**Walking tyrannosaur toy: product brief**

**Who and why**
- Children from three years, mostly bought as a gift.
- It should hold a child's attention on the living-room floor: a dinosaur that walks by itself and shows how it works.

**What it does**
- Walks forward on two legs. It need not turn or reverse.
- Arms, jaw, back spikes and tail move as it walks.
- Wheels can be seen turning inside the body.
- Plays sounds and lights up.

**Targets**
- Volume: 100,000 a year.
- Factory cost: US$7 at most, without cells, for a shelf price near US$25.
- Size: at most 300 mm long, 140 mm wide and 200 mm high, in any pose.
- Mass: at most 450 g with cells.
- Walking speed: at least 40 mm/s on a hard, smooth floor.
- Stability: does not tip on a 5° slope, facing any way, at any point of the stride.
- Supply: 4.5 V from household alkaline cells. At least 2 hours of play from a set.

**Rough handling**
- A child will hold a leg, an arm or the tail while it runs. One minute of this must do no damage.
- The jaw must yield to a finger at under 5 N.
- Four drops from 0.9 m onto a hard floor: no loose small parts, and the cells stay shut in.

**Safety**
- ASTM F963, ages three and up. Anything a child can grip must withstand a 67 N pull.
- Cells are reached only with a tool, and no small part of the toy may come loose when their compartment is opened.

**Environment**
- Dry rooms, hard floors, household dust.

**Open**
- Layout, materials, processes and suppliers.

---

## What the limits mean in newtons

At 450 g the toy weighs 4.4 N, so walking is a light duty. The child sets the hard cases. A 67 N jerk on a foot, whose ankle is 39 mm from the hip, puts 67 × 0.039 = 2.6 N m into the leg. The drive must not have to resist that.

## A walk that never lifts a foot

| Choice | Taken | Alternative, and why it loses |
|---|---|---|
| Gait | Both flat feet stay down and shuffle on one-way rollers | Lifting a foot: the centre of mass must first move over the other foot, whose inner edge is 29.5 mm off centre |
| Drive | One motor for every motion | A motor for each motion: more motors, reducers and leads, against a US$7 cost |
| Cells | Three AA | AAA holds about 0.8 Ah at 0.45 A, or 1.8 h |
| Torso | Belly tub and clear back | Left and right shells: a seam through the window, and two colours on each side |

Each foot has two 13 mm rollers, 45.4 mm apart. A hinged pawl drops between a roller's 20 ribs and stops it rolling back. The rib pitch is π × 13 / 20 = 2 mm, which is the most a step can lose.

The crank pin, at 5.5 mm radius, runs in a slotted rocker whose hip axis is 16.8 mm away. The leg swings ±19°. A bar parallel to the line from hip to ankle keeps the sole level. One crank turn gives about 48 mm of travel, and the body rises 2 mm as the legs pass upright.

I estimate the centre of mass at 74 mm high and 13 mm behind the line between the toe rollers. That allows atan(13/74) = 10° before tipping.

## From 9,400 rpm to a walking pace

A crown stage of 10:30 and three spur stages of 10:32 give 3 × 3.2³ = 98:1.

- **Needed:** raising the body takes at most 4.4 N × 39 mm × sin 19° × 5.5/11.3 = 27 mN m at the crank. These worst values never coincide. I allow 40 mN m with friction.
- **Available:** a 130-size motor behind its fuse stalls at 2.3 mN m. With 65 % efficiency that is 2.3 × 98 × 0.65 = 147 mN m.
- **Speed:** at 40 mN m the crank turns at about 70 rpm.

The gears are acetal, and those between motor and crank turn on 2 mm steel pins in plain moulded bores. The loads are small, and ball bearings would only add cost.

## Letting a child win

Without a clutch, the 2.6 N m jerk would reach the crank as up to 2.6 × 5.5/11.3 = 1.27 N m. That is 99 N on the last 12.8 mm pitch radius, or about 140 MPa at the mating pinion's tooth roots: too much for acetal.

So the output gear drives the crank through twelve 28° ramps. A spring compressed 7.5 mm at 1.8 N/mm holds them together with about 14 N. I estimate that they slip at 0.06 N m greased and 0.1 N m dry, under the motor's stall. The gear slides on a round hub, so no key drags. Two clips on the shaft keep the spring's thrust off the bearings.

The slip torque rises by about two thirds if the grease is lost. A held tail would then put about 70 MPa on 3.6 mm wide roots of the tail fork's prongs, which is near acetal's yield. So the roots are half as wide again, 5.4 mm, for 70 / 1.5² = 31 MPa in mid-swing. Nearer the ends of the wag the eccentric presses harder, and the stress there is not worked out yet. The slot in the rump's wall is 32 mm wide to let the prongs' roots swing.

The jaw is opened by the spike comb and shut only by a spring. With the jaw open, that spring presses 1.2 N at 15.8 mm from the hinge: 0.3 N at the chin, and 2 N at 10 mm from the hinge.

## Motions borrowed from the crank

Coloured gears outside the gearbox are the show, and all but the front idlers also carry the drive. They turn an oval cam, which rocks the spike comb, and a crown wheel, whose 3.7 mm eccentric wags the tail ±12°. The rear tail joints trail loosely. Links from the hip rockers swing the arms.

## Shells that take the pull

The thigh's hub turns in the torso's seam, and a catch on it lies behind a pad of the back. A pull on the leg therefore goes into the shells, not the gearbox post. The arm lever has a collar behind the torso wall.

The cells lie low between the legs. Ribs on their door run from the screw boss to the hooks, so that the cells cannot bow it open in a fall. The M2 door screw has a thin neck where it passes the door's lip, and stays with the door.

## Pieces and processes

At 100,000 a year nearly every plastic piece earns its own injection mould. The main walls are about 1.6 mm with 1° of draft, and their main inside corners are rounded.

| Pieces | Material | Process | What it asks of the shape |
|---|---|---|---|
| Belly, head, limbs, tail, gearbox, comb | ABS | Injection moulding | Draft; slides for tail holes and spikes |
| Back, eye lenses | PC | Injection moulding | In the back, wider screw pilots, 1.87 mm, against crazing |
| Gears, cranks, rockers, links | Acetal | Injection moulding | Gates clear of running faces |
| Clutch dog | PA6 | Injection moulding | Parted at the ramps |
| Rollers | TPU | Injection moulding | Ribbed tread for grip and pawl |
| Hexagon shafts | 11SMnPb30 steel | Cut from drawn bar | Crank shaft grooved for clips |
| Cell contacts | DC01, nickel-plated | Stamping | Tags bent over after fitting |
| Springs | Spring steel | Coiling | None beyond their seats |
| Board | FR4 | Etched and populated in a panel | Two pegs and one screw |

To save tooling, one mould serves shoulder and ankle domes, and another serves front and rear idlers.

## Bought parts and leads

The main bought parts are the motor, a 28 mm speaker, a slide switch, 3 mm lamps, pins, clips and 2.2 mm tapping screws. Battery, motor and speaker have different plugs; only the three lamps share one, so a swapped lead does no harm. No wire enters a limb. The motor and eye leads have spare length, so they can be plugged in with the works held over the belly. A curved rib on each gearbox half keeps them out of the hip idler.

## Assembly and service

1. Build the feet, legs, motor and clutch separately.
2. Build up the gearbox on its left half, with that side's pressed gears, and close it. Add the other gears and the levers, fit the jaw, then close the head round the neck. These works can be tried on the bench.
3. Fit the belly with contacts, switch, speaker and board. Plug in the leads and lower the works.
4. Slide on the legs, close the back over their catches and drive four screws from below.
5. Add arms, tail, cells and door.

Taking out the tail's root pin and the four torso screws opens the toy again.

## Check against the brief

| Target | Verdict |
|---|---|
| 100,000 a year | Met by process choice: moulding, stamping and bar stock |
| US$7 | Not costed. One motor, plain bearings and shared moulds serve it, but pieces, bought parts and assembly must be priced before release |
| 300 × 140 × 200 mm | Met: about 270 × 121 × 182, tail straight and body at its highest |
| 450 g | To be tested; estimates run from 360 to 400 g with cells |
| 40 mm/s | To be tested; about 50 calculated after pawl losses |
| 5° slope | To be tested; 10° estimated |
| 4.5 V | Met: three cells in series |
| 2 h | To be tested; about 2 Ah / 0.45 A = 4 h |
| Held limb, one minute | To be tested: the clutch slips, but near the ends of a swing the cranks multiply its torque. What that puts on rockers, arm links and tail fork has to be worked out before release, and any piece that it overloads strengthened |
| Jaw under 5 N | Met while it shuts: 2 N at 10 mm from the hinge. Missed while it opens onto a finger: the cam can push 5 N or more at the chin before the clutch slips. A spring between comb and jaw must give way before a finger feels 5 N; its force, above the closing spring's, has to be worked out |
| Drops and ASTM F963 | Drops to be tested. ASTM F963 missed at the gap behind the rump; otherwise to be tested |
| 67 N pull | Missed at the jaw: I estimate that it just bears 67 N at the chin, with no margin. Where jaw and hinge give first has to be worked out, and they must be strengthened there until the sum leaves one; thicker plastic may show sink marks. Otherwise to be tested |
| Cell access | Met: tool needed, screw captive |
| Motions, visible wheels, sound, light | Motions and wheels met; sound and light to be tested |
| Dry rooms, dust | No seals; dust in rollers and pawls to be tested |

A trade-off I accept:

- Play in the leg pivots lets the body lean about 1.3°, by estimate.

Two more weak spots I do not accept:

- The pawls fall by weight alone, so dirt can hold them up. This stays open until the dust test; if any sticks, each pawl needs a light spring, which the model does not have.

- A gap stays open between the rump and the first tail ring, and needs a finger-trap check: at the flanks it narrows from about 18 to 7 mm as the tail wags. A collar must cover it at every angle of the tail. Its curve has to be worked out, so that it clears the ring, the fork and the root's lugs and still lets the ring slide on.

The model that follows has neither this collar nor the changes to the jaw, and all of them hold up its release. After them, the jaw's push has to be measured and the jaw pulled, the rump probed with the tail wagging, and the tail held for a minute with a dry clutch.

design.py (build123d, millimetres) builds the pieces and their assembly, and ends with product, the parts list, where each made piece names the folder of its shop programs. Its other words: bodies: what moves as one, the first standing still; joins: how the copies of a body hold; joints: a tree, each at 0 in the pose drawn; holds_by: the pair that keeps a setting, or hand, or load; flexible: thin and springy; loops: pins that close a linkage; couples: gears, screws, belts and cables; followers: pushed along until they touch; rolls: how it runs on the floor; springs: their two ends; cables: drawn only; order: each copy with the way it comes from, and how far; show: about six seconds of the product at work; set: formed after fitting; along: threaded on before the wire is fixed; yearly: how many are made in a year; spec: the ratings, loads, sizes and flows of such a product; drives: what moves each axis. Part 1 of 4:

FILE: design.py
"""K-1 Gear walking tyrannosaur: one motor works legs, arms, jaw, spikes, tail and the gears under the clear back."""

import functools
import math
from bisect import bisect
from itertools import accumulate

from build123d import *


# Moulding and fastening
WALL = 1.6
DRAFT, FINE, SHUT_OFF = 1.0, 0.6, 4  # degrees on walls; on ribs, bosses and bores; where a mould's halves shut on each other
PLAY, LEG_PLAY = 0.24, 0.16  # on the diameter of a running fit; of the four pivots that keep a sole level
TIGHT, SNUG, GRIP = 0.08, 0.04, 2.9  # interference of a press fit and of a small peg; how far a pocket grips without draft
GLUE = 0.1  # on the diameter of a glued seat: no small piece that a child can pull at is only pressed in
LEAD = 0.3  # lead-in chamfer
GROOVE, GROOVE_DEEP = 0.7, 0.35  # panel lines
THIGH_BLEND, KNEE_BLEND, FOOT_BLEND, SMALL_BLEND = 3, 4.2, 1.4, 0.8
COVE, RIB_COVE = WALL / 2, WALL / 4  # radius of an inside corner between walls, and at the root of a rib or a boss
SCREW_D, SCREW_L, SHORT_SCREW_L, TORSO_SCREW_L = 2.2, 8, 6.5, 9.5  # tapping screws ST2.2
COLLAR_D, COLLAR_T = 6.5, 0.6  # of the washer-head screws that keep a piece on its pin
PILOT, PILOT_DEEP, SCREW_HOLE, WELL, WELL_BOSS, BOSS = 1.76, 7.4, 2.6, 4.8, 7.4, 4.8
CLEAR_PILOT = 1.87  # in the polycarbonate back, which crazes round a tighter screw
LED_D = 3
PLUG_D, PLUG_L, PLUG_HEAD, PLUG_HEAD_H = 3.4, 5, 7, 1.2  # the idlers' caps, whose cement does not take on the acetal gears; the tail's pins have the same head

# Torso. Its frame leans with the seam: u runs up the body, w out of the back. Rows: u, half width, belly, back, fullness, seam
LEAN = 30
TORSO = [
    (-15, 25.5, 33.5, 70.5, (2.2, 3), 52.5),
    (-6, 30.5, 29.8, 77.5, (2.3, 3), 53),
    (5, 34, 26.2, 85, (2.4, 3), 55),
    (20, 35.3, 21.3, 91.5, (2.4, 3.1), 58.5),
    (36, 35.5, 16.6, 94.5, (2.5, 3.3), 60),
    (55, 35.5, 14, 97, (2.5, 3.4), 60),
    (67, 33, 16.2, 98.5, (2.5, 3.7), 60.5),
    (77, 29.7, 21.8, 99, (2.6, 3.9), 63),
    (88.5, 28.5, 31.5, 98.5, (2.8, 3.5), 67.3),
    (99, 27.3, 39.8, 97, (2.8, 3.1), 73),
    (108, 25.6, 47.2, 96, (2.8, 2.7), 79),
    (115, 24.5, 58.3, 96, (2.8, 2.4), 84),
    (122, 24, 70, 96, (2.8, 2.3), 88),
]
NECK_CUT = [(78, 114.6), (66, 115.6), (61, 117.4), (55, 118.6), (50.3, 120.6), (44.4, 123.4), (39.7, 130.6), (25, 153), (78, 153)]  # x, z
CHEST_LINE = [(120, 17), (111.3, 17), (111.8, 11.6), (106.2, 12.3)]  # u, y
CHEST_SLOTS = [((116, 3), (116, 8.6)), ((113.7, 3), (113.7, 8.6))]
CHEST_SCREW, RUMP_SCREW = (99.5, 22.2, 71), (-5, 22.6, 52.4)  # u, y, top of the pillar
GRILLE_AT, GRILLE_TILT, GRILLE_D, GRILLE_OPEN, GRILLE_SEAT, GRILLE_CATCH = (93.6, 0, 36.2), 38, 33, 13, 1.7, 7
BLADES = 18
CHEST_LAMP, CHEST_LAMP_DIP = (79.4, 0, 44.8), 12  # it shines at the blades from behind
LIP, LIP_H, LIP_PLAY = (0.8, 1.5), 1.2, 0.07  # the belly's lip stands in a rebate of the back: from and to, under the skin
SEAM_TAB = (66.5, 77, 2.5)  # the back dips into the belly behind each shoulder: u from and to, and how deep
BACK_LINES = [[(91.6, 22), (96, 30)], [(68.4, 24.5), (59.5, 30.5), (64, 37)], [(48, 24), (42, 30)], [(28.4, 23), (23, 29)]]  # the edges of its plates: u, y
SPIGOT, RUMP_PLAY = 1.2, 0.5  # how far a screw's boss enters its mate; its play at the rump, where the lip locates the shells
RUMP_WALL, FORK_SLOT = (-14.7, -13.6), 16  # it shuts in the gears: u, and half the width of its slot

# Cell bay for three AA cells, IEC LR6: 14.5 x 50.5 at most. Contacts
CELL_D, CELL_L, CELL_PITCH, CELL_W = 14.3, 50.3, 14.8, 33.4
BAY_U, BAY_Y, BAY_ROOF = (20, 76), 22.3, 41
DOOR_U, DOOR_Y, DOOR_WALL, DOOR_GAP = (18.8, 77.2), 23.6, 1.45, 0.2
DOOR_SCREW, DOOR_TAB, DOOR_SEAT = (13.2, 0), 7.4, 27.5
DOOR_THREAD, DOOR_SCREW_L, DOOR_NECK, DOOR_LIP, INSERT = 2, 8, (1.5, 4), 1.7, (3, 4)  # a captive M2 screw in a brass insert
HOOK_Y, HOOK_HALF, HOOK_W, HOOK_L = CELL_PITCH / 2, 2.6, (25.9, 27.5), 2.2
DOOR_RIB, CELL_RIBS = 1.1, (38, 60)
DOOR_BRACE = [(15.5, 2.7), (75.8, HOOK_Y)]  # a rib runs from the screw's boss to each hook, so that the cells cannot bow the door off its ledge in a fall
CONTACT_T, CONTACT_W, CONTACT_HALF, DIMPLE_D, DIMPLE_H, TAG, TAG_AT, TAG_EYE = 0.38, 29.2, 6.4, 2.8, 0.8, (3, 6.5), 3.4, 1.3
CONTACT_LIP, TAG_BEND = 1.6, 0.6
CELL_SPRING = dict(wire=0.45, outer=5.5, active_coils=3, free_length=8.5, fitted_length=round(BAY_U[1] - BAY_U[0] - CELL_L - 2 * CONTACT_T - DIMPLE_H, 2))
SWITCH, SWITCH_LEVER, SWITCH_TRAVEL = (12.7, 6.9, 8), (4, 3, 4), 4
SWITCH_AT, SWITCH_FLOOR, SWITCH_SEAT = (12.4, 14.6), 27.8, BAY_ROOF + WALL - SWITCH[2] - 0.1  # the gearbox stands over the switch and keeps it seated
SPEAKER_AT = (93, 0, 49.4)
SPEAKER_D = 28  # outside diameter
SPEAKER_H = 5  # depth over all
SPEAKER_RIM = 2  # width of the gasket on the rim
SPEAKER_RIM_H = 0.6  # gasket thickness
SPEAKER_TRAY = 2.6  # basket depth, rim to floor
SPEAKER_FLOOR = 22  # diameter of the basket's floor
SPEAKER_CUP = 13.5  # magnet cup diameter
SPEAKER_VENT = 2.2  # vents in the floor
BOARD_AT, BOARD, BOARD_PEG_Y = (68, 0, 48), (17, 46, 1.2), 11
# Only the lamps share a plug, and they have one pin-out, so no swapped lead does harm. Socket's size, distance of the two contacts, height with the plug
CONNECTORS = {
    "lamp": ((3.2, 4.25, 4.2), 1.25, 5.7),  # Molex PicoBlade, two poles
    "battery": ((4.5, 5.9, 6), 2, 8),  # JST PH, two poles
    "motor": ((3.5, 4.5, 4.5), 1.5, 5.6),  # JST ZH, two poles
    "speaker": ((3.2, 5.5, 4.2), 2.5, 5.7),  # Molex PicoBlade, three poles with the middle one empty
}
SOCKETS = {"battery": (-5.2, 19.1), "left eye": (0, 20), "speaker": (5.5, 19.3), "motor": (-5.5, -19.8), "right eye": (0, -20), "chest": (5.5, -20)}
LAMP_LEADS, OWN_LEADS, SOCKET_FLOOR, LEAD_PITCH = ("left eye", "right eye", "chest"), ("battery", "motor", "speaker"), 1.7, 1.25
WIRE_D, SLACK_U, SLACK_W = 0.9, 44, (50.6, 44.6)  # 28 AWG; the spare length of the motor's and the eyes' leads is folded back to u, and lies on the bay's roof

# Gear train: 10:30 crown, then three stages of 10:32, 98 to 1. Its frame is the torso's, seen from the right
PINION, WHEEL, CROWN, SHIFT, FAST, SLOW = 10, 32, 30, 0.35, 0.5, 0.8  # teeth, profile shift, modules
FAST_STEP, SLOW_STEP = FAST * (PINION + WHEEL) / 2, SLOW * (PINION + WHEEL) / 2
HIP, SHOULDER = (40, 60), (88.5, 67.3)
CRANK, SECOND_AT = (HIP[0] - SLOW_STEP, HIP[1]), (HIP[0] + FAST_STEP, HIP[1])
CROWN_WAY, CAM_WAY, FRONT_WAY, REAR_WAY, TAIL_WAY = 45, 64, 14, 152, 222
BOX_IN, BOX_OUT, PIN_D, PIN_PLAY, PIN_L, HEX, HEX_L = 11.9, 13.5, 2, 0.14, 26, 3, 34
CROWN_Z, SECOND_Z, THIRD_Z, OUTPUT_Z = (-5.1, 3.3), (-1, 6.6), (3, 11.2), (7.2, 10.8)
CROWN_THRUST = 0.04  # the mesh pushes the crown onto its boss, so it stands there: the contact ratio is 1.3, and 1.1 with all plays used
MOTOR_D, MOTOR_FLATS, MOTOR_L, MOTOR_BOSS, MOTOR_NOSE = 20.1, 15.1, 25, 6.1, 13.5  # size 130; its face lies MOTOR_NOSE ahead of the crown's axis
MOTOR_PINION_BORE = 1.9
GEAR_FACE, MOTOR_PINION_L, GEAR_COLLAR = 3, 5, 0.5  # the collar runs on a boss, and keeps a pinion's end with the stub of its gate clear of the gearbox
GATE_WELL, GATE_ROOM, SHOW_WEB = 1.8, 0.4, 1  # a pin gate breaks off in a dimple, or so far below a thrust face, and rubs on nothing; the depth of a display gear's web
# Clutch: 14 N of spring holds the output gear against ramps of 28 degrees. They ride over at 0.06 N m greased and 0.1 N m dry, under the motor's stall
DOGS, DOG_R, DOG_RAMP, DOG_Z = 12, (4.4, 7.2), 28, (8.6, 9.3)  # the ramps stand between the gear's web and the dog's plate
DOG_HUB, DOG_HUB_END, DOG_KEY, SLEEVE_END, CLIP_Z = 6, -7, 7, 3, 10.6
CLIP, CLIP_GROOVE, WASHER = (2.3, 6, 0.6), 0.7, (4.3, 9, 0.8)  # DIN 6799 2.3 and ISO 7089 M4: bore, outside, thickness
CLUTCH_SPRING = dict(wire=0.8, outer=8, active_coils=6, free_length=20.3, fitted_length=round(SLEEVE_END + CLIP_Z - WASHER[2], 2))
BOX_SCREWS = [(45, 45.3), (-3, 69.6), (104, 67.4)]
EAR_T = 2
NECK = [(61, 120.5, 2), (66, 125.5, 1), (66, 134.5, 2), (71, 139.5, 3), (71, 148.4, 4.6), (44.4, 148.4, 0.6), (44.4, 122, 4)]  # x, z and corner radius, upright
NECK_FLANGES, NECK_FLANGE_Y = [[(60.1, 113), (60.1, 135), (63.2, 139.4)], [(45.3, 116.4), (45.3, 145)], [(56.8, 142), (62, 142.5)], [(51.2, 134), (51.8, 137.2)]], 6  # x and z, upright
NECK_TUBE, NECK_BORE, NECK_END, NECK_SLEEVE = 7, 4, 8.5, 10  # the head's tubes, which stand in sleeves of the neck

# Display gears, cranks and levers outside the gearbox
BIG, SMALL, SHOW_Z, HUB_D, HUB_END, POST_D, SLEEVE_D = 24, 18, (14, 18), 7.6, BOX_IN - 0.2, 5.8, 6.2
SPACER_END = HUB_END - 0.6  # the sleeves of cam and tail pinion leave room for the stubs of gates
IDLER_FLOAT, SHAFT_FLOAT = 0.12, 0.25  # from a thrust face to an idler, and to a gear that is pressed home on a sawn shaft
GUARD_D, GUARD_T, GUARD_PAST = SLOW * (SMALL + 2) + 1.4, 1.2, 3  # a curved rib keeps the leads out of the hip idler's teeth: its bore, its wall, and how far its ends pass the hip's axis
THROW, CRANK_PIN = 5.5, 4.6
LEVER_Z, KEY = (18.6, 21.8), 6
HIP_POST, HIP_POST_END, HIP_BARREL, HIP_KEY, HIP_KEY_Z, HIP_HUB, HIP_SEAT = 8, 25, 11.6, 9, (27, 38.5), 13.4, 41
HIP_CATCH, HIP_CATCH_Z, HIP_PAD, HIP_WINDOW = (8.9, 45), (30.4, 32.8), 33, 0.35  # radius and half angle of the thigh's catch, which lies behind a pad of the back
ARM_COLLAR = (9, 26.2)  # diameter and face: it lies behind the torso's wall
HIP_LEVER, ARM_LEVER, LINK_PINS, LINK_T, LINK_HIP_Z, LINK_ARM_Z = 11, 8, (4.6, 3.6), 3, 24, 22
ARM_HUB, ARM_POST, ARM_POST_END = 8, 4, 24
CAM_LOBE, CAM_BASE, CAM_Z = 5.7, 4.1, (1, 7)  # radii of an oval: the jaw bites at each step, and is open at both ends of the stride
TAIL_PINION, TAIL_WHEEL, TAIL_THROW, TAIL_CAM_D, TAIL_POST, FORK_W = 12, 20, 3.7, 14.2, 4, (46.2, 49)

# Spikes, in the torso's frame: front knee, two corners of the tip, rear root
SPIKES = [[(88, 99.4), (79.6, 111.4), (75.2, 111.2), (70.3, 96)], [(66.4, 99.2), (56.2, 110.4), (52.4, 110), (49.6, 94)], [(46.4, 96.6), (37, 106.8), (33.2, 106.4), (30.8, 92)], [(25.6, 94.2), (14.2, 104.8), (10.2, 104.2), (9.4, 87)]]
SPIKE_Y, SPIKE_T, SPINE_T = 10, 2.8, 1.8
SPIKE_RIM, SPIKE_LIP = 1.5, (1, 3.6)  # a rim runs up the front edge and over the tip, and ends in a lip: how far this stands out, and its length
COMB_PIVOT, COMB_PEG, COMB_WEB, COMB_NOSE_D = (12.5, 80), 3.4, 5.5, 3

# Head, upright. Corners: x, half width, z. The cheek's flatter facets meet without blends
SKULL = [
    (131.1, 0, 162), (130.6, 11.6, 162), (126.5, 0, 124), (126, 11.6, 124),
    (96, 22.9, 162), (96, 22.9, 124), (80, 27.8, 162), (80, 27.8, 120), (68, 30, 162), (68, 30, 118),
    (59, 30.2, 162), (55, 30.2, 152), (52, 30.2, 140), (53, 29, 127), (56, 26, 119.2), (50.5, 23, 121.2),
    (50, 24.5, 162), (47.5, 24.5, 150), (45.5, 24, 133), (43.5, 14.5, 162), (41, 14.5, 131), (45, 14.5, 124), (43.1, 0, 162), (40.6, 0, 131), (44.7, 0, 123.8),
]
HEAD_WALL, SNOUT_BLEND = 1.8, 2
BROW = [(132, 11.7, 141.9), (123, 14, 144.3), (114, 17.2, 150), (94, 23.5, 156), (79, 28, 153), (65, 30, 157.3), (56, 30.2, 154.5), (38, 30.2, 154.5)]
FRILL = [(57, 0, 174), (57, 15.6, 173.6), (50.4, 0, 174), (50.8, 15.6, 173.6), (62.5, 25.2, 168), (56.5, 25.6, 168.5), (67, 28.2, 153), (49, 26.6, 155.4), (40.6, 0, 156), (41, 14.5, 156), (53, 26.4, 148), (46, 0, 147.6), (46.4, 14.5, 148), (67.6, 0, 147.6)]
MOUTH = [(133, 131.3), (120, 132), (116, 129.2), (113.5, 129.4), (109, 133.8), (104, 134.4), (101, 131.4), (99, 131.6), (95, 136), (86, 136.6), (83, 134), (66, 133.3), (66, 110), (133, 110)]
THROAT = [(35, 0, 129.5), (36, 14.6, 128.6), (47, 19, 127), (55, 25.2, 127), (70, 25.2, 127), (72, 0, 129.5), (35, 0, 108), (36, 14.6, 110), (55, 25.2, 110), (70, 25.2, 110), (72, 0, 108)]
CHEEK_LINE = [(127, 134), (96, 138.8), (69.5, 143.3), (68, 139.6)]
NOSE_MARK = [(95.8, 153.2), (102.2, 152), (98.6, 147.4)]
VENTS = [((60.8, 150.4), (66.4, 152.2)), ((59.2, 147), (64.2, 148.8)), ((58, 143.9), (61.8, 145.3))]
SNOUT_SCREW, NAPE_SCREW = (115.5, 138.3), (52.5, 141.4)  # x, z
HEAD_SCREWS, NECK_PEGS = [(SNOUT_SCREW, 0), (NAPE_SCREW, 5)], [(50.5, 130), (66, 143)]  # each screw's bosses meet so far to the right
JAW_AT, JAW_DISC, JAW_DISC_Y, JAW_PIN = (63.5, 129.5), 22, (25.2, 31), 4.2
CAP_FOOT = [(127, 141.5), (55, 150.5)]  # the slope on which the cap stands
CAP_SNOUT = [(127, 9.2, 161.6, 0.9), (115, 12.2, 163.6, 1.5), (104, 14.5, 165, 2.3), (91, 16, 165.8, 3.2)]  # x, half width, edge height, crown
CAP_CROWN = [(82.5, 10.5, 178.4), (63.8, 11.5, 180), (97.5, 12.6, 166.4), (80, 21.3, 165.6), (64.5, 23.9, 167), (55.8, 15, 171), (90.5, 19.6, 157.5), (100, 14.6, 138), (90.5, 20.4, 138), (79, 23.6, 138), (64.5, 24.8, 138), (54.8, 15.6, 138)]
CAP_TAB_X, DECK_END = 106, 71.6
EYE = [(89.6, 19.6, 157.4), (79.7, 21.6, 164.8), (66.6, 24, 166.2), (67.8, 26.6, 157.6), (78, 25.4, 155.2), (77.5, 24.4, 161), (68.6, 26, 162)]
EYE_BACK, EYE_LAMP, EYE_PEG = 17.6, (74, 160.4), (78, 151.6)

# Jaw, in its own frame: a from the hinge toward the chin, b upward
JAW_OPEN = 21.5
JAW = [(4.5, 24.4, 17, -10.3), (14, 24, 16.5, -9.3), (31, 21.2, 14, -7), (43, 17.8, 11, -8), (53, 14.6, 8.5, -9.4), (59, 11.8, 7, -7.4), (62, 10.4, 6, -4)]  # a, half width at the rim, at the floor, floor
JAW_RIM = [(-8, 0), (2.5, 0), (10, 3.5), (28.7, 5.1), (37, 2.6), (41, 5.8), (43, 5.6), (48.5, -0.4), (50.5, -0.4), (55.4, 4.8), (57, 4.6), (59.4, -1.6), (66, -1.6)]
JAW_CHEEK, JAW_CHEEK_END = 3.4, 18  # thickness of the cheeks that carry the scoop, and where they have run out into its wall
JAW_RIBS = (6, 12.2)  # a jaw that is forced open lies on the belly's rim, and these two cross ribs take that load to the cheeks
TONGUE = [(7, 17.5, 8), (16, 18, 10.2), (27, 16.8, 10.7), (39, 14.2, 7.8), (49, 11.4, 3), (57.5, 8, -0.2)]  # a, half width, top
TONGUE_FOOT, TONGUE_PEGS = -3.2, (17, 44)
JAW_TAIL, JAW_TAIL_T, JAW_NOSE, JAW_SPRING_AT = 18.2, 2.6, 14.5, 15.8  # back from the hinge: its end, the comb's nose, the spring
JAW_SPRING, JAW_POCKET = dict(wire=0.35, outer=4.4, active_coils=14, free_length=24, fitted_length=16.3), 3

# Arm, about the shoulder, half raised
ARM_Y, ARM_FACE, SHOULDER_D = 30.3, 41.3, 25
UPPER_ARM = [(1, -8), (10, -1), (19, -10), (12, -17.5)]
FOREARM = [(10, -20.3), (27, -20.6), (28.6, -18), (25.2, -9), (17, -7.2), (9.5, -12)]
HAND = [(17, -6), (29.5, -5.6), (37.8, -17), (39.4, -23.6), (34.6, -26.4), (28, -20), (20, -15)]
ARM_PANELS = [(UPPER_ARM, 37.6, 1), (FOREARM, ARM_FACE, 1.6), (HAND, 39, 1)]  # outline, face, bevel
DOME_D, DOME_RISE, DOME_SKIRT = 16.4, 2.6, 2.6

# Thigh, about the hip, as it stands in a forward step
THIGH_Y, THIGH_SEAM, THIGH_FACE, KNEE_FACE, ANKLE_FACE = 36.6, 40.6, 52, 56, 53
THIGH = [(-17.8, 1), (-15.5, 7.5), (6.5, 21.3), (15, 21.3), (26.5, 12), (33, -1), (35.5, -16), (34.8, -27), (28.5, -35.8), (15, -38), (3, -25.5), (-4, -26), (-11, -18.5), (-16.2, -7.5)]
KNEE = [(-8.6, -17.5), (-1.5, -8.5), (11, -3), (26, -1.5), (32.6, -12), (32.6, -26), (27, -33.6), (19, -29), (5, -22.5), (-3.2, -23.6)]
ANKLE_D, LEG, ANKLE_PIN = 23.5, 39, 5.6
THIGH_PEG, THIGH_RIBS, BAR_GUIDE = (25, 2), [(88, 14.6), (205, 15)], [(6, 8.6), (20, 1.4)]  # ribs: way and length
BAR_SPAN, BAR_Z, BAR_WIDE, BAR_PINS, BAR_PIN_END = 17, (38.5, 42.9), 4.4, (4.6, 4), 31.5  # its pins lie in the torso's seam and in the foot's lug

# Foot, about the floor under the ankle. Outlines at three heights: x, half width
FOOT_Y, SOLE_Z, LUG_T = 45, 1.5, 3.6
FOOT = [(SOLE_Z, [(31.7, 15.5), (-20.2, 15.5), (-26.8, 10)]), (19.5, [(29.2, 15), (-18.8, 15), (-25.4, 9.5)]), (24.6, [(23.5, 10), (-15.6, 10), (-20.4, 6)])]
SADDLE = [(24, (-15, 19.5), 9.8), (26.2, (-7.6, 8.6), 6.5)]  # it rises round the ankle: z, x from and to, half width
SIDE_CLAW, SIDE_CLAW_Y = [(28.6, SOLE_Z), (38.6, SOLE_Z), (38.2, 9), (35, 13.6), (28.6, 14)], 13.3
MID_CLAW, MID_CLAW_Y = [(28.6, SOLE_Z), (42.6, SOLE_Z), (42.2, 9.4), (37.5, 16.4), (32, 18.6), (28.6, 18.8)], 6.3
SPUR = [(-24.4, 8.5, SOLE_Z), (-24.4, 7.7, 15.8), (-27.5, 7.4, 15.6), (-35.4, 4.6, 9.5), (-35.8, 5, SOLE_Z)]
CLAW_WALL, CLAW_PEGS, SPUR_PEG = 1.3, [(33.5, 10), (33.5, -10)], (-30.5, 0)
ROLLER_X, ROLLER_D, ROLLER_WIDE, RIBS, RIB_H, AXLE_L = (27.4, -18), 13, 9, 20, 0.9, 18
RIB_FORM = 0.2, 0.33  # where a rib's root and top begin, as shares of the pitch
PAWL_AT, PAWL_PIN, PAWL_WIDE, PAWL_GROOVE, PAWL_BITE = (-3.4, 9), 2, 5.6, 72, 0.6  # its pivot from the axle, and the angle of the groove in which it lies
CHEEK_Y, AXLE_RIB_Y = (5, 6.5), 7.4
SOLE_SCREWS, KEYHOLE_X = (15, -5), 5

# Tail: each segment's sections (x, z, lean, half width, half height), the lean of its mould, and the pivots (x, z, lean)
TAIL_ROOT = -20  # u
TAIL_RINGS = [
    [(-38.6, 41.4, 30, 27.6, 19.4), (-58, 32.4, 21, 25.4, 17.4), (-79, 23.6, 19, 21, 15.1)],
    [(-68.6, 27.1, 19, 18.2, 13.5), (-90, 19.9, 11, 16, 12.4), (-111, 14.2, 4, 11.6, 10.1)],
    [(-101, 16, 4, 10, 8.4), (-121.5, 13.7, 0, 6.7, 5.5), (-138.6, 14.5, 0, 2.2, 2.1)],
]
RING_LEANS, TAIL_JOINTS, TAIL_LUG, TAIL_RELIEF, RING_WALL = (22, 19, 4), [(-73.8, 25.6, 19), (-106, 15.2, 4)], 9.4, 16, 1.5
TAIL_POSE, TAIL_WHEEL_ANGLE = (-13, 10), 2 * 360 / TAIL_WHEEL
TAIL_PLAY, TAIL_PIN, TAIL_WELL = 0.5, (4.4, 5), 2.2  # the two rear joints hang loosely on tapered pins, whose screws lie in wells
ROOT_PIN, ROOT_NECK, ROOT_CATCH, ROOT_SLOT = 5.2, 4.4, 33.4, (1.2, 15)  # the root's pin snaps into the belly's lug at w ROOT_CATCH
FORK_SCREW, FORK_PEG, FORK_PEG_D, FORK_SEAT = (-29.5, 0), (-41, 0), 3, 37.6  # in the torso's frame
TAIL_SEATS = [(-22.6, 20.9), (-16, 16.6), (-11.4, 12.3)]  # the faces on which the heads of pins and screws lie, along each pivot
BELLY_LUG, BACK_LUG = (32.4, 36), (72.3, 68.9)  # w of the outer and the inner face


def along(start, distance, angle):
    return start[0] + distance * math.cos(math.radians(angle)), start[1] + distance * math.sin(math.radians(angle))


def bearing(start, end):
    return math.degrees(math.atan2(end[1] - start[1], end[0] - start[0]))


def turned(point, angle):
    return along((0, 0), math.hypot(*point[:2]), bearing((0, 0), point) + angle)


def between(table, x, column=1):
    """A table's value at x, on the straight line between its rows."""
    rows = sorted(table)
    k = min(max(bisect([r[0] for r in rows], x), 1), len(rows) - 1)
    a, b = rows[k - 1], rows[k]
    return a[column] + (b[column] - a[column]) * (x - a[0]) / (b[0] - a[0])


def meshed(phase, teeth, other_teeth, way):
    """The angle of a gear that lies along way from its mate."""
    return way + 180 - 180 / other_teeth - (phase - way) * teeth / other_teeth


def nearest(phase, teeth, wanted):
    """The same mesh, as near to the wanted angle as whole teeth allow."""
    return wanted + math.remainder(phase - wanted, 360 / teeth)


def arm_lever_angle(swing):
    """Where the link puts the arm's lever when the hip has swung so far."""
    pin = along(HIP, HIP_LEVER, HIP_PIN_WAY + swing)
    reach = math.dist(SHOULDER, pin)
    return bearing(SHOULDER, pin) + math.degrees(math.acos((reach**2 + ARM_LEVER**2 - LINK**2) / (2 * reach * ARM_LEVER)))


# Frames
BODY = Rot(0, -LEAN, 0)  # X is u, Z is w
SIDE = Plane.XZ.location  # side pieces lie in their X-Y plane, with Z outward on the right
WORKS = BODY * SIDE  # X is u, Y is w
LEFT = Rot(180, 0, 0)  # turns a symmetric side piece over to the left
GRILLE = Pos(*GRILLE_AT) * Rot(0, 180 - GRILLE_TILT, 0)
CHEST_LIGHT = Pos(*CHEST_LAMP) * Rot(0, 90 + CHEST_LAMP_DIP, 0)

# Shaft centres, and the angles at which the teeth mesh with the right leg forward
CROWN_AT = along(SECOND_AT, FAST_STEP, CROWN_WAY)
CAM_AT = along(HIP, SLOW * (SMALL + BIG) / 2, CAM_WAY)
FRONT_IDLER = along(CAM_AT, SLOW * (SMALL + BIG) / 2, FRONT_WAY)
REAR_IDLER = along(CRANK, SLOW * (SMALL + BIG) / 2, REAR_WAY)
TAIL_SHAFT = along(REAR_IDLER, SLOW * SMALL, TAIL_WAY)
MOTOR_AT = (CROWN_AT[0] + MOTOR_NOSE, CROWN_AT[1])
CRANK_ANGLE = -90
THIRD_ANGLE = meshed(CRANK_ANGLE, WHEEL, PINION, 0)
SECOND_ANGLE = meshed(THIRD_ANGLE, WHEEL, PINION, 0)
CROWN_ANGLE = meshed(SECOND_ANGLE, WHEEL, PINION, CROWN_WAY)
MOTOR_ANGLE = 90 - CROWN_ANGLE * CROWN / PINION + 180 / PINION
HIP_IDLER_ANGLE = meshed(CRANK_ANGLE, BIG, SMALL, 0)
REAR_IDLER_ANGLE = meshed(CRANK_ANGLE, BIG, SMALL, REAR_WAY)
TAIL_SHAFT_ANGLE = meshed(REAR_IDLER_ANGLE, SMALL, SMALL, TAIL_WAY)
TAIL_WHEEL_PHASE = -90 + (TAIL_SHAFT_ANGLE + 90) * TAIL_PINION / TAIL_WHEEL + 180 / TAIL_WHEEL
COMB_NOSE = turned((JAW_AT[0] - JAW_NOSE, JAW_AT[1] - JAW_TAIL_T / 2 - COMB_NOSE_D / 2), -LEAN)
COMB_WAY, COMB_L = bearing(COMB_PIVOT, COMB_NOSE), math.dist(COMB_PIVOT, COMB_NOSE)
CAM_ANGLE = nearest(meshed(HIP_IDLER_ANGLE, SMALL, BIG, CAM_WAY), BIG, COMB_WAY + 90)
FRONT_IDLER_ANGLE = meshed(CAM_ANGLE, BIG, SMALL, FRONT_WAY)
COMB = Pos(COMB_PIVOT[0], 0, COMB_PIVOT[1]) * Rot(0, -COMB_WAY, 0)

# Linkages
STEP = math.degrees(math.atan(THROW / SLOW_STEP))
ANKLE = along((0, 0), LEG, STEP - 90)  # from the hip, in a forward step
ANKLE_Z = turned(HIP, LEAN)[1] + ANKLE[1]
BAR_AT, BAR_EYE = (HIP[0] + BAR_SPAN, HIP[1]), along((0, 0), BAR_SPAN, LEAN)  # the leg bar makes a parallelogram with the thigh; its eye from the ankle
ANKLE_SEAT = FOOT_Y - LUG_T / 2 - 0.3 - WALL  # under the screw's head
LINK = math.sqrt(math.dist(HIP, SHOULDER) ** 2 - (HIP_LEVER + ARM_LEVER) ** 2)
HIP_PIN_WAY = bearing(HIP, SHOULDER) + math.degrees(math.atan2(LINK, HIP_LEVER + ARM_LEVER))
ARM_PIN_WAY = HIP_PIN_WAY + 180
TAIL_PIVOTS = [(*turned((TAIL_ROOT, 55), LEAN), LEAN), *TAIL_JOINTS]
TAIL_CROWN_W = TAIL_SHAFT[1] - SLOW * TAIL_PINION / 2
TAIL_CAM_AT = along((TAIL_SHAFT[0], 0), TAIL_THROW, TAIL_WHEEL_ANGLE)
JAW_SPRING_FOOT = (JAW_AT[0] - JAW_SPRING_AT, 0, JAW_AT[1] + JAW_TAIL_T / 2)


def inset(points, by):
    """A polygon with every side moved inward; a third number is the corner's radius."""
    way = math.copysign(1, sum(p[0] * q[1] - p[1] * q[0] for p, q in zip(points, [*points[1:], points[0]])))
    out = []
    for k, p in enumerate(points):
        a, b = (math.radians(bearing(*pair)) for pair in ((points[k - 1], p), (p, points[(k + 1) % len(points)])))
        move = way * by / (1 + math.cos(b - a))
        corner = (p[0] - move * (math.sin(a) + math.sin(b)), p[1] + move * (math.cos(a) + math.cos(b)))
        out.append((*corner, max(p[2] - math.copysign(1, way * math.sin(b - a)) * by, 0.3)) if len(p) > 2 else corner)
    return out


def round_off(points, radius):
    return [(*p[:2], p[2] if len(p) > 2 else radius) for p in points]


def both_sides(half):
    """A closed outline from its half on +y."""
    return [*half, *((p[0], -p[1], *p[2:]) for p in reversed(half) if p[1])]


def box(x0, x1, y0, y1):
    return [(x0, y0), (x1, y0), (x1, y1), (x0, y1)]


def contour(points, z=0.0):
    """A closed wire at height z through the points, with their corner radii."""
    runs = []
    for k, p in enumerate(points):
        here = Vector(*p[:2], z)
        a, b = ((Vector(*q[:2], z) - here).normalized() for q in (points[k - 1], points[(k + 1) % len(points)]))
        half, r = math.radians(a.get_angle(b)) / 2, p[2] if len(p) > 2 else 0
        runs.append([here + a * (r / math.tan(half)), here + (a + b).normalized() * (r / math.sin(half) - r), here + b * (r / math.tan(half))] if r else [here])
    edges = []
    for run, after in zip(runs, [*runs[1:], runs[0]]):
        if len(run) > 1:
            edges.append(Edge.make_three_point_arc(*run))
        edges.append(Edge.make_line(run[-1], after[0]))
    return Wire(edges)


def faceted(*rings):
    """A solid with flat faces through rings of corners; a twisted side becomes two triangles."""
    rings = [[Vector(*p) for p in ring] for ring in rings]
    faces = [rings[0], rings[-1]]
    for low, high in zip(rings, rings[1:]):
        for a, b, c, d in zip(low, [*low[1:], low[0]], [*high[1:], high[0]], high):
            faces += [[a, b, c, d]] if abs((b - a).cross(c - a).normalized().dot(d - a)) < 1e-7 else [[a, b, c], [a, c, d]]
    return Solid(Shell([Face(Wire.make_polygon(f)) for f in faces])).fix()


def slab(points, z0, z1, draft=DRAFT):
    """The outline at z0, extruded to z1; it narrows on the way by the draft, or widens if that is negative."""
    far = inset(points, abs(z1 - z0) * math.tan(math.radians(draft)))
    if all(len(p) == 2 for p in points):
        return faceted([(*p, z0) for p in points], [(*p, z1) for p in far])
    if not draft:
        return Solid.extrude(Face(contour(points, z0)), (0, 0, z1 - z0))
    return Solid.make_loft([contour(points, z0), contour(far, z1)], ruled=True)


def peg(at, d, z0, z1, draft=DRAFT):
    """A round post or hole, d across at z0, with draft toward z1."""
    place, far = Plane((*at[:2], z0), x_dir=(1, 0, 0), z_dir=(0, 0, z1 - z0)), d / 2 - abs(z1 - z0) * math.tan(math.radians(draft))
    return Solid.make_cone(d / 2, far, abs(z1 - z0), place) if draft else Solid.make_cylinder(d / 2, abs(z1 - z0), place)


def oblong(a, b, wide, wide_b=None):
    """The outline of a bar from a to b with rounded ends."""
    way = bearing(a, b)
    return [(*along(p, w / math.sqrt(2), way + turn), 0.47 * w) for p, w, turn in ((a, wide, 135), (a, wide, 225), (b, wide_b or wide, -45), (b, wide_b or wide, 45))]


def turning(profile, at=(0, 0)):
    """A profile of radius, height and corner radius, revolved about Z."""
    return Pos(*at[:2]) * Solid.revolve(Plane.XZ * Face(contour(profile)), 360, Axis.Z)


def post(at, d, z0, z1, draft=FINE):
    """A drafted post from z0 with a lead-in at its tip z1."""
    tip, way = d / 2 - abs(z1 - z0) * math.tan(math.radians(draft)), math.copysign(LEAD, z1 - z0)
    return turning([(0, z0), (d / 2, z0), (tip, z1 - way), (tip - LEAD, z1), (0, z1)], at)


def bore(at, d, z0, z1, draft=0.0):
    """A hole from its mouth z0, which has a lead-in, to z1."""
    way = math.copysign(LEAD, z1 - z0)
    return turning([(0, z0), (d / 2 + LEAD, z0), (d / 2, z0 + way), (d / 2 - abs(z1 - z0) * math.tan(math.radians(draft)), z1), (0, z1)], at)


def socket_hole(at, d, z0, z1):
    """A hole that has its size at its far end z1, and opens toward its mouth by the least draft."""
    return bore(at, d + 2 * abs(z1 - z0) * math.tan(math.radians(0.55)), z0, z1, 0.55)


def pilot(at, z0, way, deep=PILOT_DEEP, d=PILOT):
    """The hole in which a tapping screw cuts its thread."""
    return bore(at, d + 0.06, z0, z0 + way * deep, 0.5)


def well(at, mouth, seat, floor=WALL):
    """The shaft down to a screw's head, and the hole through its floor."""
    way, wide = math.copysign(1, seat - mouth), WELL / 2 + abs(seat - mouth) * math.tan(math.radians(FINE))
    return turning([(0, mouth), (wide, mouth), (WELL / 2, seat), (SCREW_HOLE / 2, seat), (SCREW_HOLE / 2, seat + way * (floor + 0.01)), (0, seat + way * (floor + 0.01))], at)


def pillar(at, top, root, d=WELL_BOSS):
    """A boss that is d across at its free end and grows toward its root."""
    return peg(at, d, top, root, -FINE)


def hexagon(flats, at=(0, 0)):
    return [along(at, flats / math.sqrt(3), 60 * k) for k in range(6)]


def bevelled(points, z0, z1, bevel, depth):
    """A drafted slab whose far edge is bevelled."""
    near = inset(points, (z1 - depth - z0) * math.tan(math.radians(DRAFT)))
    return faceted([(*p, z0) for p in points], [(*p, z1 - depth) for p in near], [(*p, z1) for p in inset(near, bevel)])


def blended(solid, radius, seam):
    """A faceted body with its edges rounded, but for those that lie at the height of its open side."""
    return solid.fillet(radius, [edge for edge in solid.edges() if any(abs(corner.Z - seam) > 0.01 for corner in edge.vertices())])


def coved(solid, end=-1):
    """A room with the rim of its highest face rounded, or with end 0 of its lowest."""
    return solid.fillet(COVE, solid.faces().sort_by(Axis.Z)[end].edges())


def edges_at(part, z):
    """The edges that lie flat at that height."""
    return part.edges().filter_by(lambda edge: all(abs((edge @ t).Z - z) < 1e-3 for t in (0, 0.4, 1)))


def stripe(line, wide=GROOVE):
    """The outline of a narrow band along a bent line."""
    ways = [bearing(a, b) for a, b in zip(line, line[1:])]
    bends = [(a + math.remainder(b - a, 360) / 2, wide / 2 / math.cos(math.radians(math.remainder(b - a, 360) / 2))) for a, b in zip([ways[0], *ways], [*ways, ways[-1]])]
    return [along(p, half, way + 90) for p, (way, half) in zip(line, bends)] + [along(p, half, way - 90) for p, (way, half) in zip(line, bends)][::-1]


def teeth(module, count, z0, z1, shift=0.0):
    """A spur gear of 20 degrees with a tooth on +X, thinned by a tenth of the module for backlash."""
    pitch, angle = module * count / 2, math.radians(20)
    base, root, tip = pitch * math.cos(angle), pitch + module * (shift - 1.25), pitch + module * (shift + (0.8 if shift > 0 else 1))
    involute = lambda a: math.tan(a) - a
    half = lambda r: math.degrees(module * (math.pi / 2 + 2 * shift * math.tan(angle) - 0.1) / (2 * pitch) + involute(angle) - involute(math.acos(min(base / r, 1))))
    start, edges = max(base, root), []
    for k in range(count):
        spot = lambda r, side, step=0: (*along((0, 0), r, (k + step) * 360 / count + side * half(r)), z0)
        for side in (-1, 1):
            edges.append(Edge.make_three_point_arc(spot(start, side), spot((start + tip) / 2, side), spot(tip, side)))
            if base > root:
                edges.append(Edge.make_line(spot(root, side), spot(base, side)))
        edges += [Edge.make_line(spot(tip, -1), spot(tip, 1)), Edge.make_line(spot(root, 1), spot(root, -1, 1))]
    return Solid.extrude(Face(Wire(edges)), (0, 0, z1 - z0))


def crown_teeth(module, count, pitch_z, inner, outer, phase=0.0, tall=0.7, thinned=(0.14, 0.3)):
    """Face teeth that stand up round Z, tall modules over their pitch plane pitch_z, and thinned at the pitch circle and at their ends."""
    low, high = pitch_z - 1.5 * module, pitch_z + tall * module
    flanks = lambda r, thin: [(r, side * (module * (math.pi / 4 - thin) - (z - pitch_z) * math.tan(math.radians(20))), z) for side, z in ((-1, low), (1, low), (1, high), (-1, high))]
    tooth = faceted(flanks(inner, thinned[1]), flanks(module * count / 2, thinned[0]), flanks(outer, thinned[1]))
    return [Rot(0, 0, phase + k * 360 / count) * tooth for k in range(count)]


def gem(corners, wall=0.0):
    """The faceted body over corners (x, half width, z) and their mirror images; with wall, the room inside it."""
    with BuildPart() as hull:
        ConvexPolyhedron(list({(x, side * y, z) for x, y, z in corners for side in (1, -1)}), align=Align.NONE)
    solid = hull.part.solid()
    for face in solid.faces() if wall else []:
        solid = solid.split(Plane(face.center() - face.normal_at() * wall, z_dir=face.normal_at()), keep=Keep.BOTTOM)
    return solid


def rounded_gem(corners, wall, radius=COVE):
    """The faceted body, or the room inside it, with all its edges rounded."""
    with BuildPart() as solid:
        add(gem(corners, wall + radius))
        offset(amount=radius)
    return solid.part


def across(points, half, draft=DRAFT):
    """A side outline (x, z) extruded both ways along y, narrowing outward by the draft."""
    far = inset(points, half * math.tan(math.radians(draft)))
    return faceted(*([(x, y, z) for x, z in ring] for ring, y in ((far, -half), (points, 0), (far, half)) if draft or y))


def section(x, half, z0, z1, n, mid, slope, side):
    """Half an outline across X, above (side 1) or below (-1) its widest line mid, leaning in from there by slope. n: 2 an ellipse, 4 nearly square."""
    high, power = (z1 - mid, n[0]) if side > 0 else (z0 - mid, n[1])
    lean = min(slope * abs(high), 0.6 * half)
    turns = [k * math.pi / 400 for k in range(401)]
    rise = [abs(math.sin(t)) ** (2 / power) if 0 < k < 400 else 0 for k, t in enumerate(turns)]
    fine = [Vector(x, (half - lean * r) * math.copysign(abs(math.cos(t)) ** (2 / power), math.cos(t)), mid + high * r) for t, r in zip(turns, rise)]
    run = [0, *accumulate((b - a).length for a, b in zip(fine, fine[1:]))]
    spots = [(bisect(run, s := run[-1] * k / 12) - 1, s) for k in range(1, 12)]
    points = [fine[0], *(fine[i] + (fine[i + 1] - fine[i]) * ((s - run[i]) / (run[i + 1] - run[i])) for i, s in spots), fine[-1]]
    ways = [Vector(0, -lean, way * high).normalized() * (run[-1] / 12) for way in (1, -1)]
    return Wire([Edge.make_spline(points, ways, parameters=list(range(13)), scale=False), Edge.make_line((x, -half, mid), (x, half, mid))])


def even(rows, count=20):
    """Rows at even steps, on curves that pass through the given ones and never overshoot them."""
    flat = [(*r[:4], *r[4], r[5]) for r in rows]
    steps = [math.hypot(b[0] - a[0], max(abs(v - u) for u, v in zip(a[1:4], b[1:4]))) for a, b in zip(flat, flat[1:])]
    rates = [[(v - u) / h for u, v in zip(a, b)] for a, b, h in zip(flat, flat[1:], steps)]
    slopes = [rates[0], *([2 * p * q / (p + q) if p * q > 0 else 0 for p, q in zip(a, b)] for a, b in zip(rates, rates[1:])), rates[-1]]
    out = []
    for i in range(count):
        s, k = i * sum(steps) / (count - 1), 0
        while k < len(steps) - 1 and s > steps[k]:
            s, k = s - steps[k], k + 1
        t, h = s / steps[k], steps[k]
        r = [(1 + 2 * t) * (1 - t) ** 2 * a + t * (1 - t) ** 2 * h * p + t * t * (3 - 2 * t) * b + t * t * (t - 1) * h * q for a, b, p, q in zip(flat[k], flat[k + 1], slopes[k], slopes[k + 1])]
        out.append((*r[:4], (r[4], r[5]), r[6]))
    return out


def body(rows, side, wall=0.0, ends=(-1, -1)):
    """Half of a smooth body along X through rows (x, half width, bottom, top, fullness, widest line).
    With wall: the room inside it, which reaches 1 past the widest line and stops short of the ends by ends."""
    rows = even(rows)
    slope = lambda k, i: (rows[min(k + 1, len(rows) - 1)][i] - rows[max(k - 1, 0)][i]) / (rows[min(k + 1, len(rows) - 1)][0] - rows[max(k - 1, 0)][0])
    if wall:
        shift = lambda k: ends[0] * max(1 - k / 3, 0) - ends[1] * max(1 - (len(rows) - 1 - k) / 3, 0)
        rows = [(r[0] + shift(k), *(r[i] + shift(k) * slope(k, i) + way * wall * math.hypot(1, slope(k, i)) for i, way in ((1, -1), (2, 1), (3, -1))), r[4], r[5] - side) for k, r in enumerate(rows)]
    return Solid.make_loft([section(*r, math.tan(math.radians(1.5)), side) for r in rows])


@functools.cache
def torso(side, wall=0.0):
    """The belly (side -1) or the back (side 1); with wall, the room inside it."""
    return body(TORSO, side, wall)


def pair(point):
    """A place and its twin on the other side."""
    return [(point[0], point[1]), (point[0], -point[1])]


def neck_cut(drop=0.0):
    return across([turned((x, z - drop), -LEAN) for x, z in NECK_CUT], 60, 0)


def seam_bearings():
    """The middle and the diameter of the bearings for the thighs, the leg bars and the arm levers."""
    return [(HIP, HIP_HUB + LEG_PLAY), (BAR_AT, BAR_PINS[0] + LEG_PLAY), (SHOULDER, ARM_HUB + PLAY)]


def seam_notches(side):
    """Each shell has half of each bearing."""
    notches = []
    for at, d in seam_bearings():
        place, r, skin = SIDE * Pos(*at) * Rot(0, 0, -90 * side), d / 2, between(TORSO, at[0]) + 0.5
        mouth = both_sides([(0, r - 0.03), (0.3, r - 0.03), (1.2, r + 0.6), (4.5, r + 0.7)])
        notches += [place * cutter for way in (1, -1) for cutter in (peg((0, 0), d, way * 25, way * (skin + 0.1), 0), slab(mouth, way * 25.5, way * skin, 0))]
    return notches


def seam_strips(outer, inner, low, high):
    """A strip along the seam on each side: from outer to inner under the skin, and from low to high over the seam."""
    rows = even(TORSO)
    strips = []
    for side in (1, -1):
        sections = []
        for k, (u, half, _, _, _, seam) in enumerate(rows):
            before, after = rows[max(k - 1, 0)], rows[min(k + 1, len(rows) - 1)]
            slant = math.hypot(1, (after[1] - before[1]) / (after[0] - before[0]))
            corners = ((outer, low), (inner, low), (inner - 0.05, high), (outer + 0.05, high))
            sections.append(Wire.make_polygon([(u, side * (half - deep * slant), seam + rise) for deep, rise in corners]))
        strips.append(Solid.make_loft(sections).split(Plane.YZ.offset(RUMP_WALL[1] + 1 + outer)))
    return strips


def rebates():
    """The room for the belly's lip. At the hips it is a groove, so that the back's wall can give neither way."""
    behind = TORSO[4][1] - LIP[1] - 2 * LIP_PLAY
    return [strip.cut(slab(box(HIP[0] - 14, HIP[0] + 13, -behind, behind), 50, 70, 0)) for strip in seam_strips(LIP[0] - LIP_PLAY, 2.2, -0.5, LIP_H + 0.15)]

def seam_tabs(notch=False):
    """The back's two tabs, or their notches in the belly."""
    start, end, deep = SEAM_TAB
    strips = seam_strips(-0.5, 2.6, LIP_H + 0.3, -deep - 0.1) if notch else seam_strips(0.1, WALL - 0.1, LIP_H + 0.6, -deep)
    return [strip & slab(inset(box(start, end, -40, 40), -0.1 * notch), 68, 55) for strip in strips]


def rump_wall(root, half=30, edge=TORSO[0][5]):
    return slab(box(*RUMP_WALL, -half, half), edge, root, -FINE)


def door_outline(gap=0.0):
    return round_off(inset(box(*DOOR_U, -DOOR_Y, DOOR_Y), gap), 1.2)


def door_tab(gap=0.0):
    return inset(oblong(DOOR_SCREW, (DOOR_U[0] + 2, 0), DOOR_TAB + 2 * DOOR_GAP), gap)


def contact_places():
    """Each contact plate: the bay's end wall, the way into the bay, and the middles of the cells it serves."""
    return [(BAY_U[0], 1, [CELL_PITCH]), (BAY_U[0], 1, [-CELL_PITCH, 0]), (BAY_U[1], -1, [0, CELL_PITCH]), (BAY_U[1], -1, [-CELL_PITCH])]


def cell_bay():
    """The room for the cells, with ribs between them, a slot behind two lips that grips each contact plate, and a slit in the roof for its tag."""
    deep = CONTACT_T + CONTACT_LIP
    ribs = [slab(box(BAY_U[0] + 7, BAY_U[1] - 7, y - WALL / 2, y + WALL / 2), CELL_W + 3.2, BAY_ROOF + 1, -FINE) for _, y in pair((0, CELL_PITCH / 2))]
    rooms = [coved(slab(box(BAY_U[0] + deep, BAY_U[1] - deep, -BAY_Y, BAY_Y), BAY_ROOF, 5, -FINE).cut(*ribs))]
    for u, way, cells in contact_places():
        y0, y1 = cells[0] - CONTACT_HALF, cells[-1] + CONTACT_HALF
        span = lambda a, b: sorted((u + way * a, u + way * b))
        rooms += [slab(box(*span(0.045, CONTACT_T - 0.045), y0 + 0.045, y1 - 0.045), BAY_ROOF, CONTACT_W, -0.5), slab(box(*span(0.2, deep + 1), y0 + 1, y1 - 1), BAY_ROOF, CONTACT_W - 1, -FINE)]
        rooms.append(slab(box(*span(-0.04, deep + 1), max(y0 - 1.2, -BAY_Y + 0.2), min(y1 + 1.2, BAY_Y - 0.2)), CONTACT_W + 4, 5, -FINE))
        tag = (y0 + y1) / 2 + way * TAG_AT * (len(cells) == 1)
        rooms.append(slab(box(*span(-0.04, CONTACT_T + TAG_BEND), tag - TAG[0] / 2 - 0.3, tag + TAG[0] / 2 + 0.3), BAY_ROOF - 0.01, BAY_ROOF + WALL + 1, 0))
    return rooms


def belly_wells():
    """The screw wells that open under the chest and the rump."""
    return [well(at, 20, screw[2] - WALL) for screw in (CHEST_SCREW, RUMP_SCREW) for at in pair(screw)]


def belly_recesses():
    """What is sunk into the belly from outside: the seats of the door's tab and the grille, and the switch's recess."""
    u, y = SWITCH_AT
    return [
        slab(door_tab(), DOOR_SEAT, 10, -DRAFT),
        bore(DOOR_SCREW, DOOR_THREAD + 0.4, DOOR_SEAT, DOOR_SEAT + WALL + 0.01),
        slab(round_off(box(u - 4, u + 4, y - 8.6, y + 14), 1.5), SWITCH_FLOOR, 10, -DRAFT),
        GRILLE * turning([(0, -GRILLE_SEAT), (GRILLE_D / 2 - 1.3, -GRILLE_SEAT), (GRILLE_D / 2 + 2.7, 3), (0, 3)]),
    ]


def belly_walls():
    """What stiffens the belly, and is rounded into its skin: the cell bay, the rump's wall and the screws' pillars"""
    return [
        slab(round_off(box(BAY_U[0] - 1.9, BAY_U[1] + 1.9, -BAY_Y - 2.1, BAY_Y + 2.1), 1.5), BAY_ROOF + WALL, 8, -DRAFT),
        rump_wall(25).cut(slab(box(-20, -10, -FORK_SLOT, FORK_SLOT), FORK_W[0] - 0.3, 60, -DRAFT)),
        *(pillar(at, screw[2] + rim, 20) for screw, rim in ((CHEST_SCREW, 0), (RUMP_SCREW, SPIGOT)) for at in pair(screw)),
    ]


def belly_fittings():
    """Seats, posts and ribs inside the belly"""
    u, y = SWITCH_AT
    roof = BAY_ROOF + WALL
    fittings = [
        slab(door_tab(-1.5), DOOR_SEAT + WALL, 15, -DRAFT),
        pillar(DOOR_SCREW, DOOR_SEAT + WALL + INSERT[1], DOOR_SEAT, 2 * INSERT[0] + 0.4),
        slab(box(CHEST_LAMP[0] + 1.3, CHEST_LAMP[0] + 2.6, -3.2, 3.2), CHEST_LAMP[2] + 0.8, 22, -FINE),  # the chest lamp lies in its notch
        slab(box(BAY_U[1] + 1, CHEST_LAMP[0] + 2, -0.55, 0.55), roof - 1, 22, -FINE),
        slab(box(u - 5.6, BAY_U[0] - 1, y - 10.2, y + 15.6), SWITCH_FLOOR + WALL, 15, -DRAFT),
        slab(box(u - SWITCH[1] / 2 - 1.5, BAY_U[0] - 1.5, y - SWITCH[0] / 2 - 1.5, y + SWITCH[0] / 2 + 1.5), SWITCH_SEAT + 5, SWITCH_FLOOR, -DRAFT),
        pillar((TAIL_SHAFT[0], 0), FORK_W[0] - 0.5, 25, TAIL_POST + 1.4),
        slab(box(TAIL_SHAFT[0] - 0.6, TAIL_SHAFT[0] + 0.6, -6, 6), FORK_W[0] - 1.5, 25, -FINE),
        post((TAIL_SHAFT[0], 0), TAIL_POST, FORK_W[0] - 1, TAIL_CROWN_W - 0.6),
        GRILLE * turning([(0, -GRILLE_SEAT - WALL), (GRILLE_D / 2 - 0.6, -GRILLE_SEAT - WALL), (GRILLE_D / 2 + 4.8, 3), (0, 3)]),
        pillar(BOARD_AT, BOARD_AT[2], roof - 1, BOSS),
    ]
    catch = Plane(GRILLE * Pos(0, 0, -GRILLE_CATCH))
    for side in (1, -1):
        fittings += [
            slab(box(84.6, 94, *sorted((side * GRILLE_OPEN, side * (GRILLE_OPEN + 1.5)))), 42, 28, -0.5).split(catch, keep=Keep.TOP),  # catch for the grille's hook
            pillar((BOARD_AT[0], side * BOARD_PEG_Y), BOARD_AT[2], roof - 1, 3.8),
            post((BOARD_AT[0], side * BOARD_PEG_Y), 2, BOARD_AT[2] - 1, BOARD_AT[2] + 2),
            slab(box(CRANK[0] - 1.5, CRANK[0] + 5, *sorted((side * (BOX_OUT + 0.15), side * (BOX_OUT + 1.4)))), box_floor() + 3.6, roof - 1, -FINE),  # gearbox guide
        ]
    for way in (50, 130, 230, 310):  # the speaker's rim lies on four stepped ribs
        place = Pos(*SPEAKER_AT[:2]) * Rot(0, 0, way)
        fittings += [place * slab(box(SPEAKER_D / 2 - 1.6, SPEAKER_D / 2 + 1.4, -0.65, 0.65), SPEAKER_AT[2], 22, -FINE), place * slab(box(SPEAKER_D / 2 + 0.1, SPEAKER_D / 2 + 1.4, -0.65, 0.65), SPEAKER_AT[2] + 2.4, SPEAKER_AT[2] - 1, 0)]
    return fittings


def box_floor():
    return CRANK[1] - SLOW * WHEEL / 2 - 1.3 - WALL


def tail_lug(low, high, root=7):
    return slab(oblong((TAIL_ROOT, 0), (TAIL_ROOT + root, 0), TAIL_LUG), high, low)


def door_relief():
    """The door's front corners swing up into it as the door opens."""
    with BuildPart() as relief:
        add(slab(door_outline(), 36, 5, -FINE))
        split(bisect_by=Plane.YZ.offset(DOOR_U[1] - 12))
        add(Pos(0, 0, 2.4) * torso(-1, WALL), mode=Mode.SUBTRACT)
    return relief.part


def make_belly():
    u, y = SWITCH_AT
    room, pocket = torso(-1, WALL), inset(box(u - SWITCH[1] / 2, u + SWITCH[1] / 2, y - SWITCH[0] / 2, y + SWITCH[0] / 2), TIGHT / 2)
    with BuildPart() as hollow:
        add(room)
        add(belly_walls(), mode=Mode.SUBTRACT)
        skin = hollow.faces().filter_by(GeomType.BSPLINE).sort_by(SortBy.AREA)[-1]
        fillet([edge for root in skin.inner_wires() for edge in root.edges() if edge.center().X > RUMP_WALL[1]], COVE)
        add(belly_fittings(), mode=Mode.SUBTRACT)
    with BuildPart() as opening:
        add(slab(door_outline(), 36, 5, -FINE))
        add(room, mode=Mode.SUBTRACT)
    with BuildPart() as lines:
        add([slab(stripe([(p[0], side * p[1]) for p in CHEST_LINE]), 40, 75, 0) for side in (1, -1)])
        add([slab(oblong((a[0], side * a[1]), (b[0], side * b[1]), 1.1), 40, 75, 0) for a, b in CHEST_SLOTS for side in (1, -1)])
        add(torso(-1, GROOVE_DEEP), mode=Mode.SUBTRACT)
    with BuildPart() as belly:
        add(torso(-1))
        add(hollow.part, mode=Mode.SUBTRACT)
        add([opening.part, lines.part], mode=Mode.SUBTRACT)
        add(door_relief(), mode=Mode.SUBTRACT)
        add([tail_lug(*BELLY_LUG), peg((TAIL_ROOT, 0), TAIL_LUG - 1, BELLY_LUG[0] + 0.1, BELLY_LUG[0] - PLUG_HEAD_H), *seam_strips(*LIP, -0.5, LIP_H)])
        add([bore(at, BOSS + RUMP_PLAY, RUMP_SCREW[2] + SPIGOT, RUMP_SCREW[2]) for at in pair(RUMP_SCREW)], mode=Mode.SUBTRACT)
        add([bore((TAIL_ROOT, 0), ROOT_NECK + 0.1, BELLY_LUG[1], ROOT_CATCH - 1), peg((TAIL_ROOT, 0), ROOT_PIN + 0.4, ROOT_CATCH, BELLY_LUG[0] - 2, -DRAFT)], mode=Mode.SUBTRACT)
        add([neck_cut(), *seam_notches(-1), *seam_tabs(True), *belly_wells(), *belly_recesses()], mode=Mode.SUBTRACT)
        add([CHEST_LIGHT * peg((0, 0), LED_D + GLUE, 0.5, 4, 0), CHEST_LIGHT * slab(box(-3, 0, 0.02 - (LED_D + GLUE) / 2, (LED_D + GLUE) / 2 - 0.02), 0.5, 4, 0)], mode=Mode.SUBTRACT)
        add(cell_bay(), mode=Mode.SUBTRACT)
        with BuildSketch(Plane.XY.offset(25)):  # sound and light pass to the grille
            with Locations(((GRILLE * Pos(0, 0, -GRILLE_SEAT - WALL / 2)).position.X, 0)):
                Ellipse(GRILLE_OPEN * math.cos(math.radians(GRILLE_TILT)) - 0.4, GRILLE_OPEN - 0.02)
        extrude(amount=22, mode=Mode.SUBTRACT)
        add([
            slab(pocket, SWITCH_SEAT, SWITCH_SEAT + GRIP, 0),
            slab(pocket, SWITCH_SEAT + GRIP, 45, -2),
            slab(box(u - 2.8, u + 2.8, y - 5.5, y + 5.5), SWITCH_FLOOR + 1.2, SWITCH_SEAT + 1, -FINE),
            slab(box(u - 2, u + 2, y - 4.5, y + 4.5), SWITCH_FLOOR - 1, SWITCH_SEAT, 0),
            pilot(BOARD_AT, BOARD_AT[2], -1, 6),
            bore(DOOR_SCREW, INSERT[0], DOOR_SEAT + WALL + INSERT[1], DOOR_SEAT + WALL),
        ], mode=Mode.SUBTRACT)
        for y in (HOOK_Y, -HOOK_Y):  # windows for the door's hooks
            add([slab(box(BAY_U[1] - 3, DOOR_U[1] + 0.05, y - HOOK_HALF - 0.4, y + HOOK_HALF + 0.4), HOOK_W[1] + 1.1, 15, -FINE), slab(box(DOOR_U[1] - 0.1, DOOR_U[1] + 2.6, y - HOOK_HALF - 0.4, y + HOOK_HALF + 0.4), HOOK_W[0] - 0.1, 45, -FINE)], mode=Mode.SUBTRACT)
    return belly.part


def spike_slots():
    return [slab(round_off(box(spike[3][0] - 1.3, spike[0][0] + 1.6, y - SPIKE_T / 2 - 0.3, y + SPIKE_T / 2 + 0.3), 0.8), 78, 105, 0) for spike in SPIKES for y in (SPIKE_Y, -SPIKE_Y)]
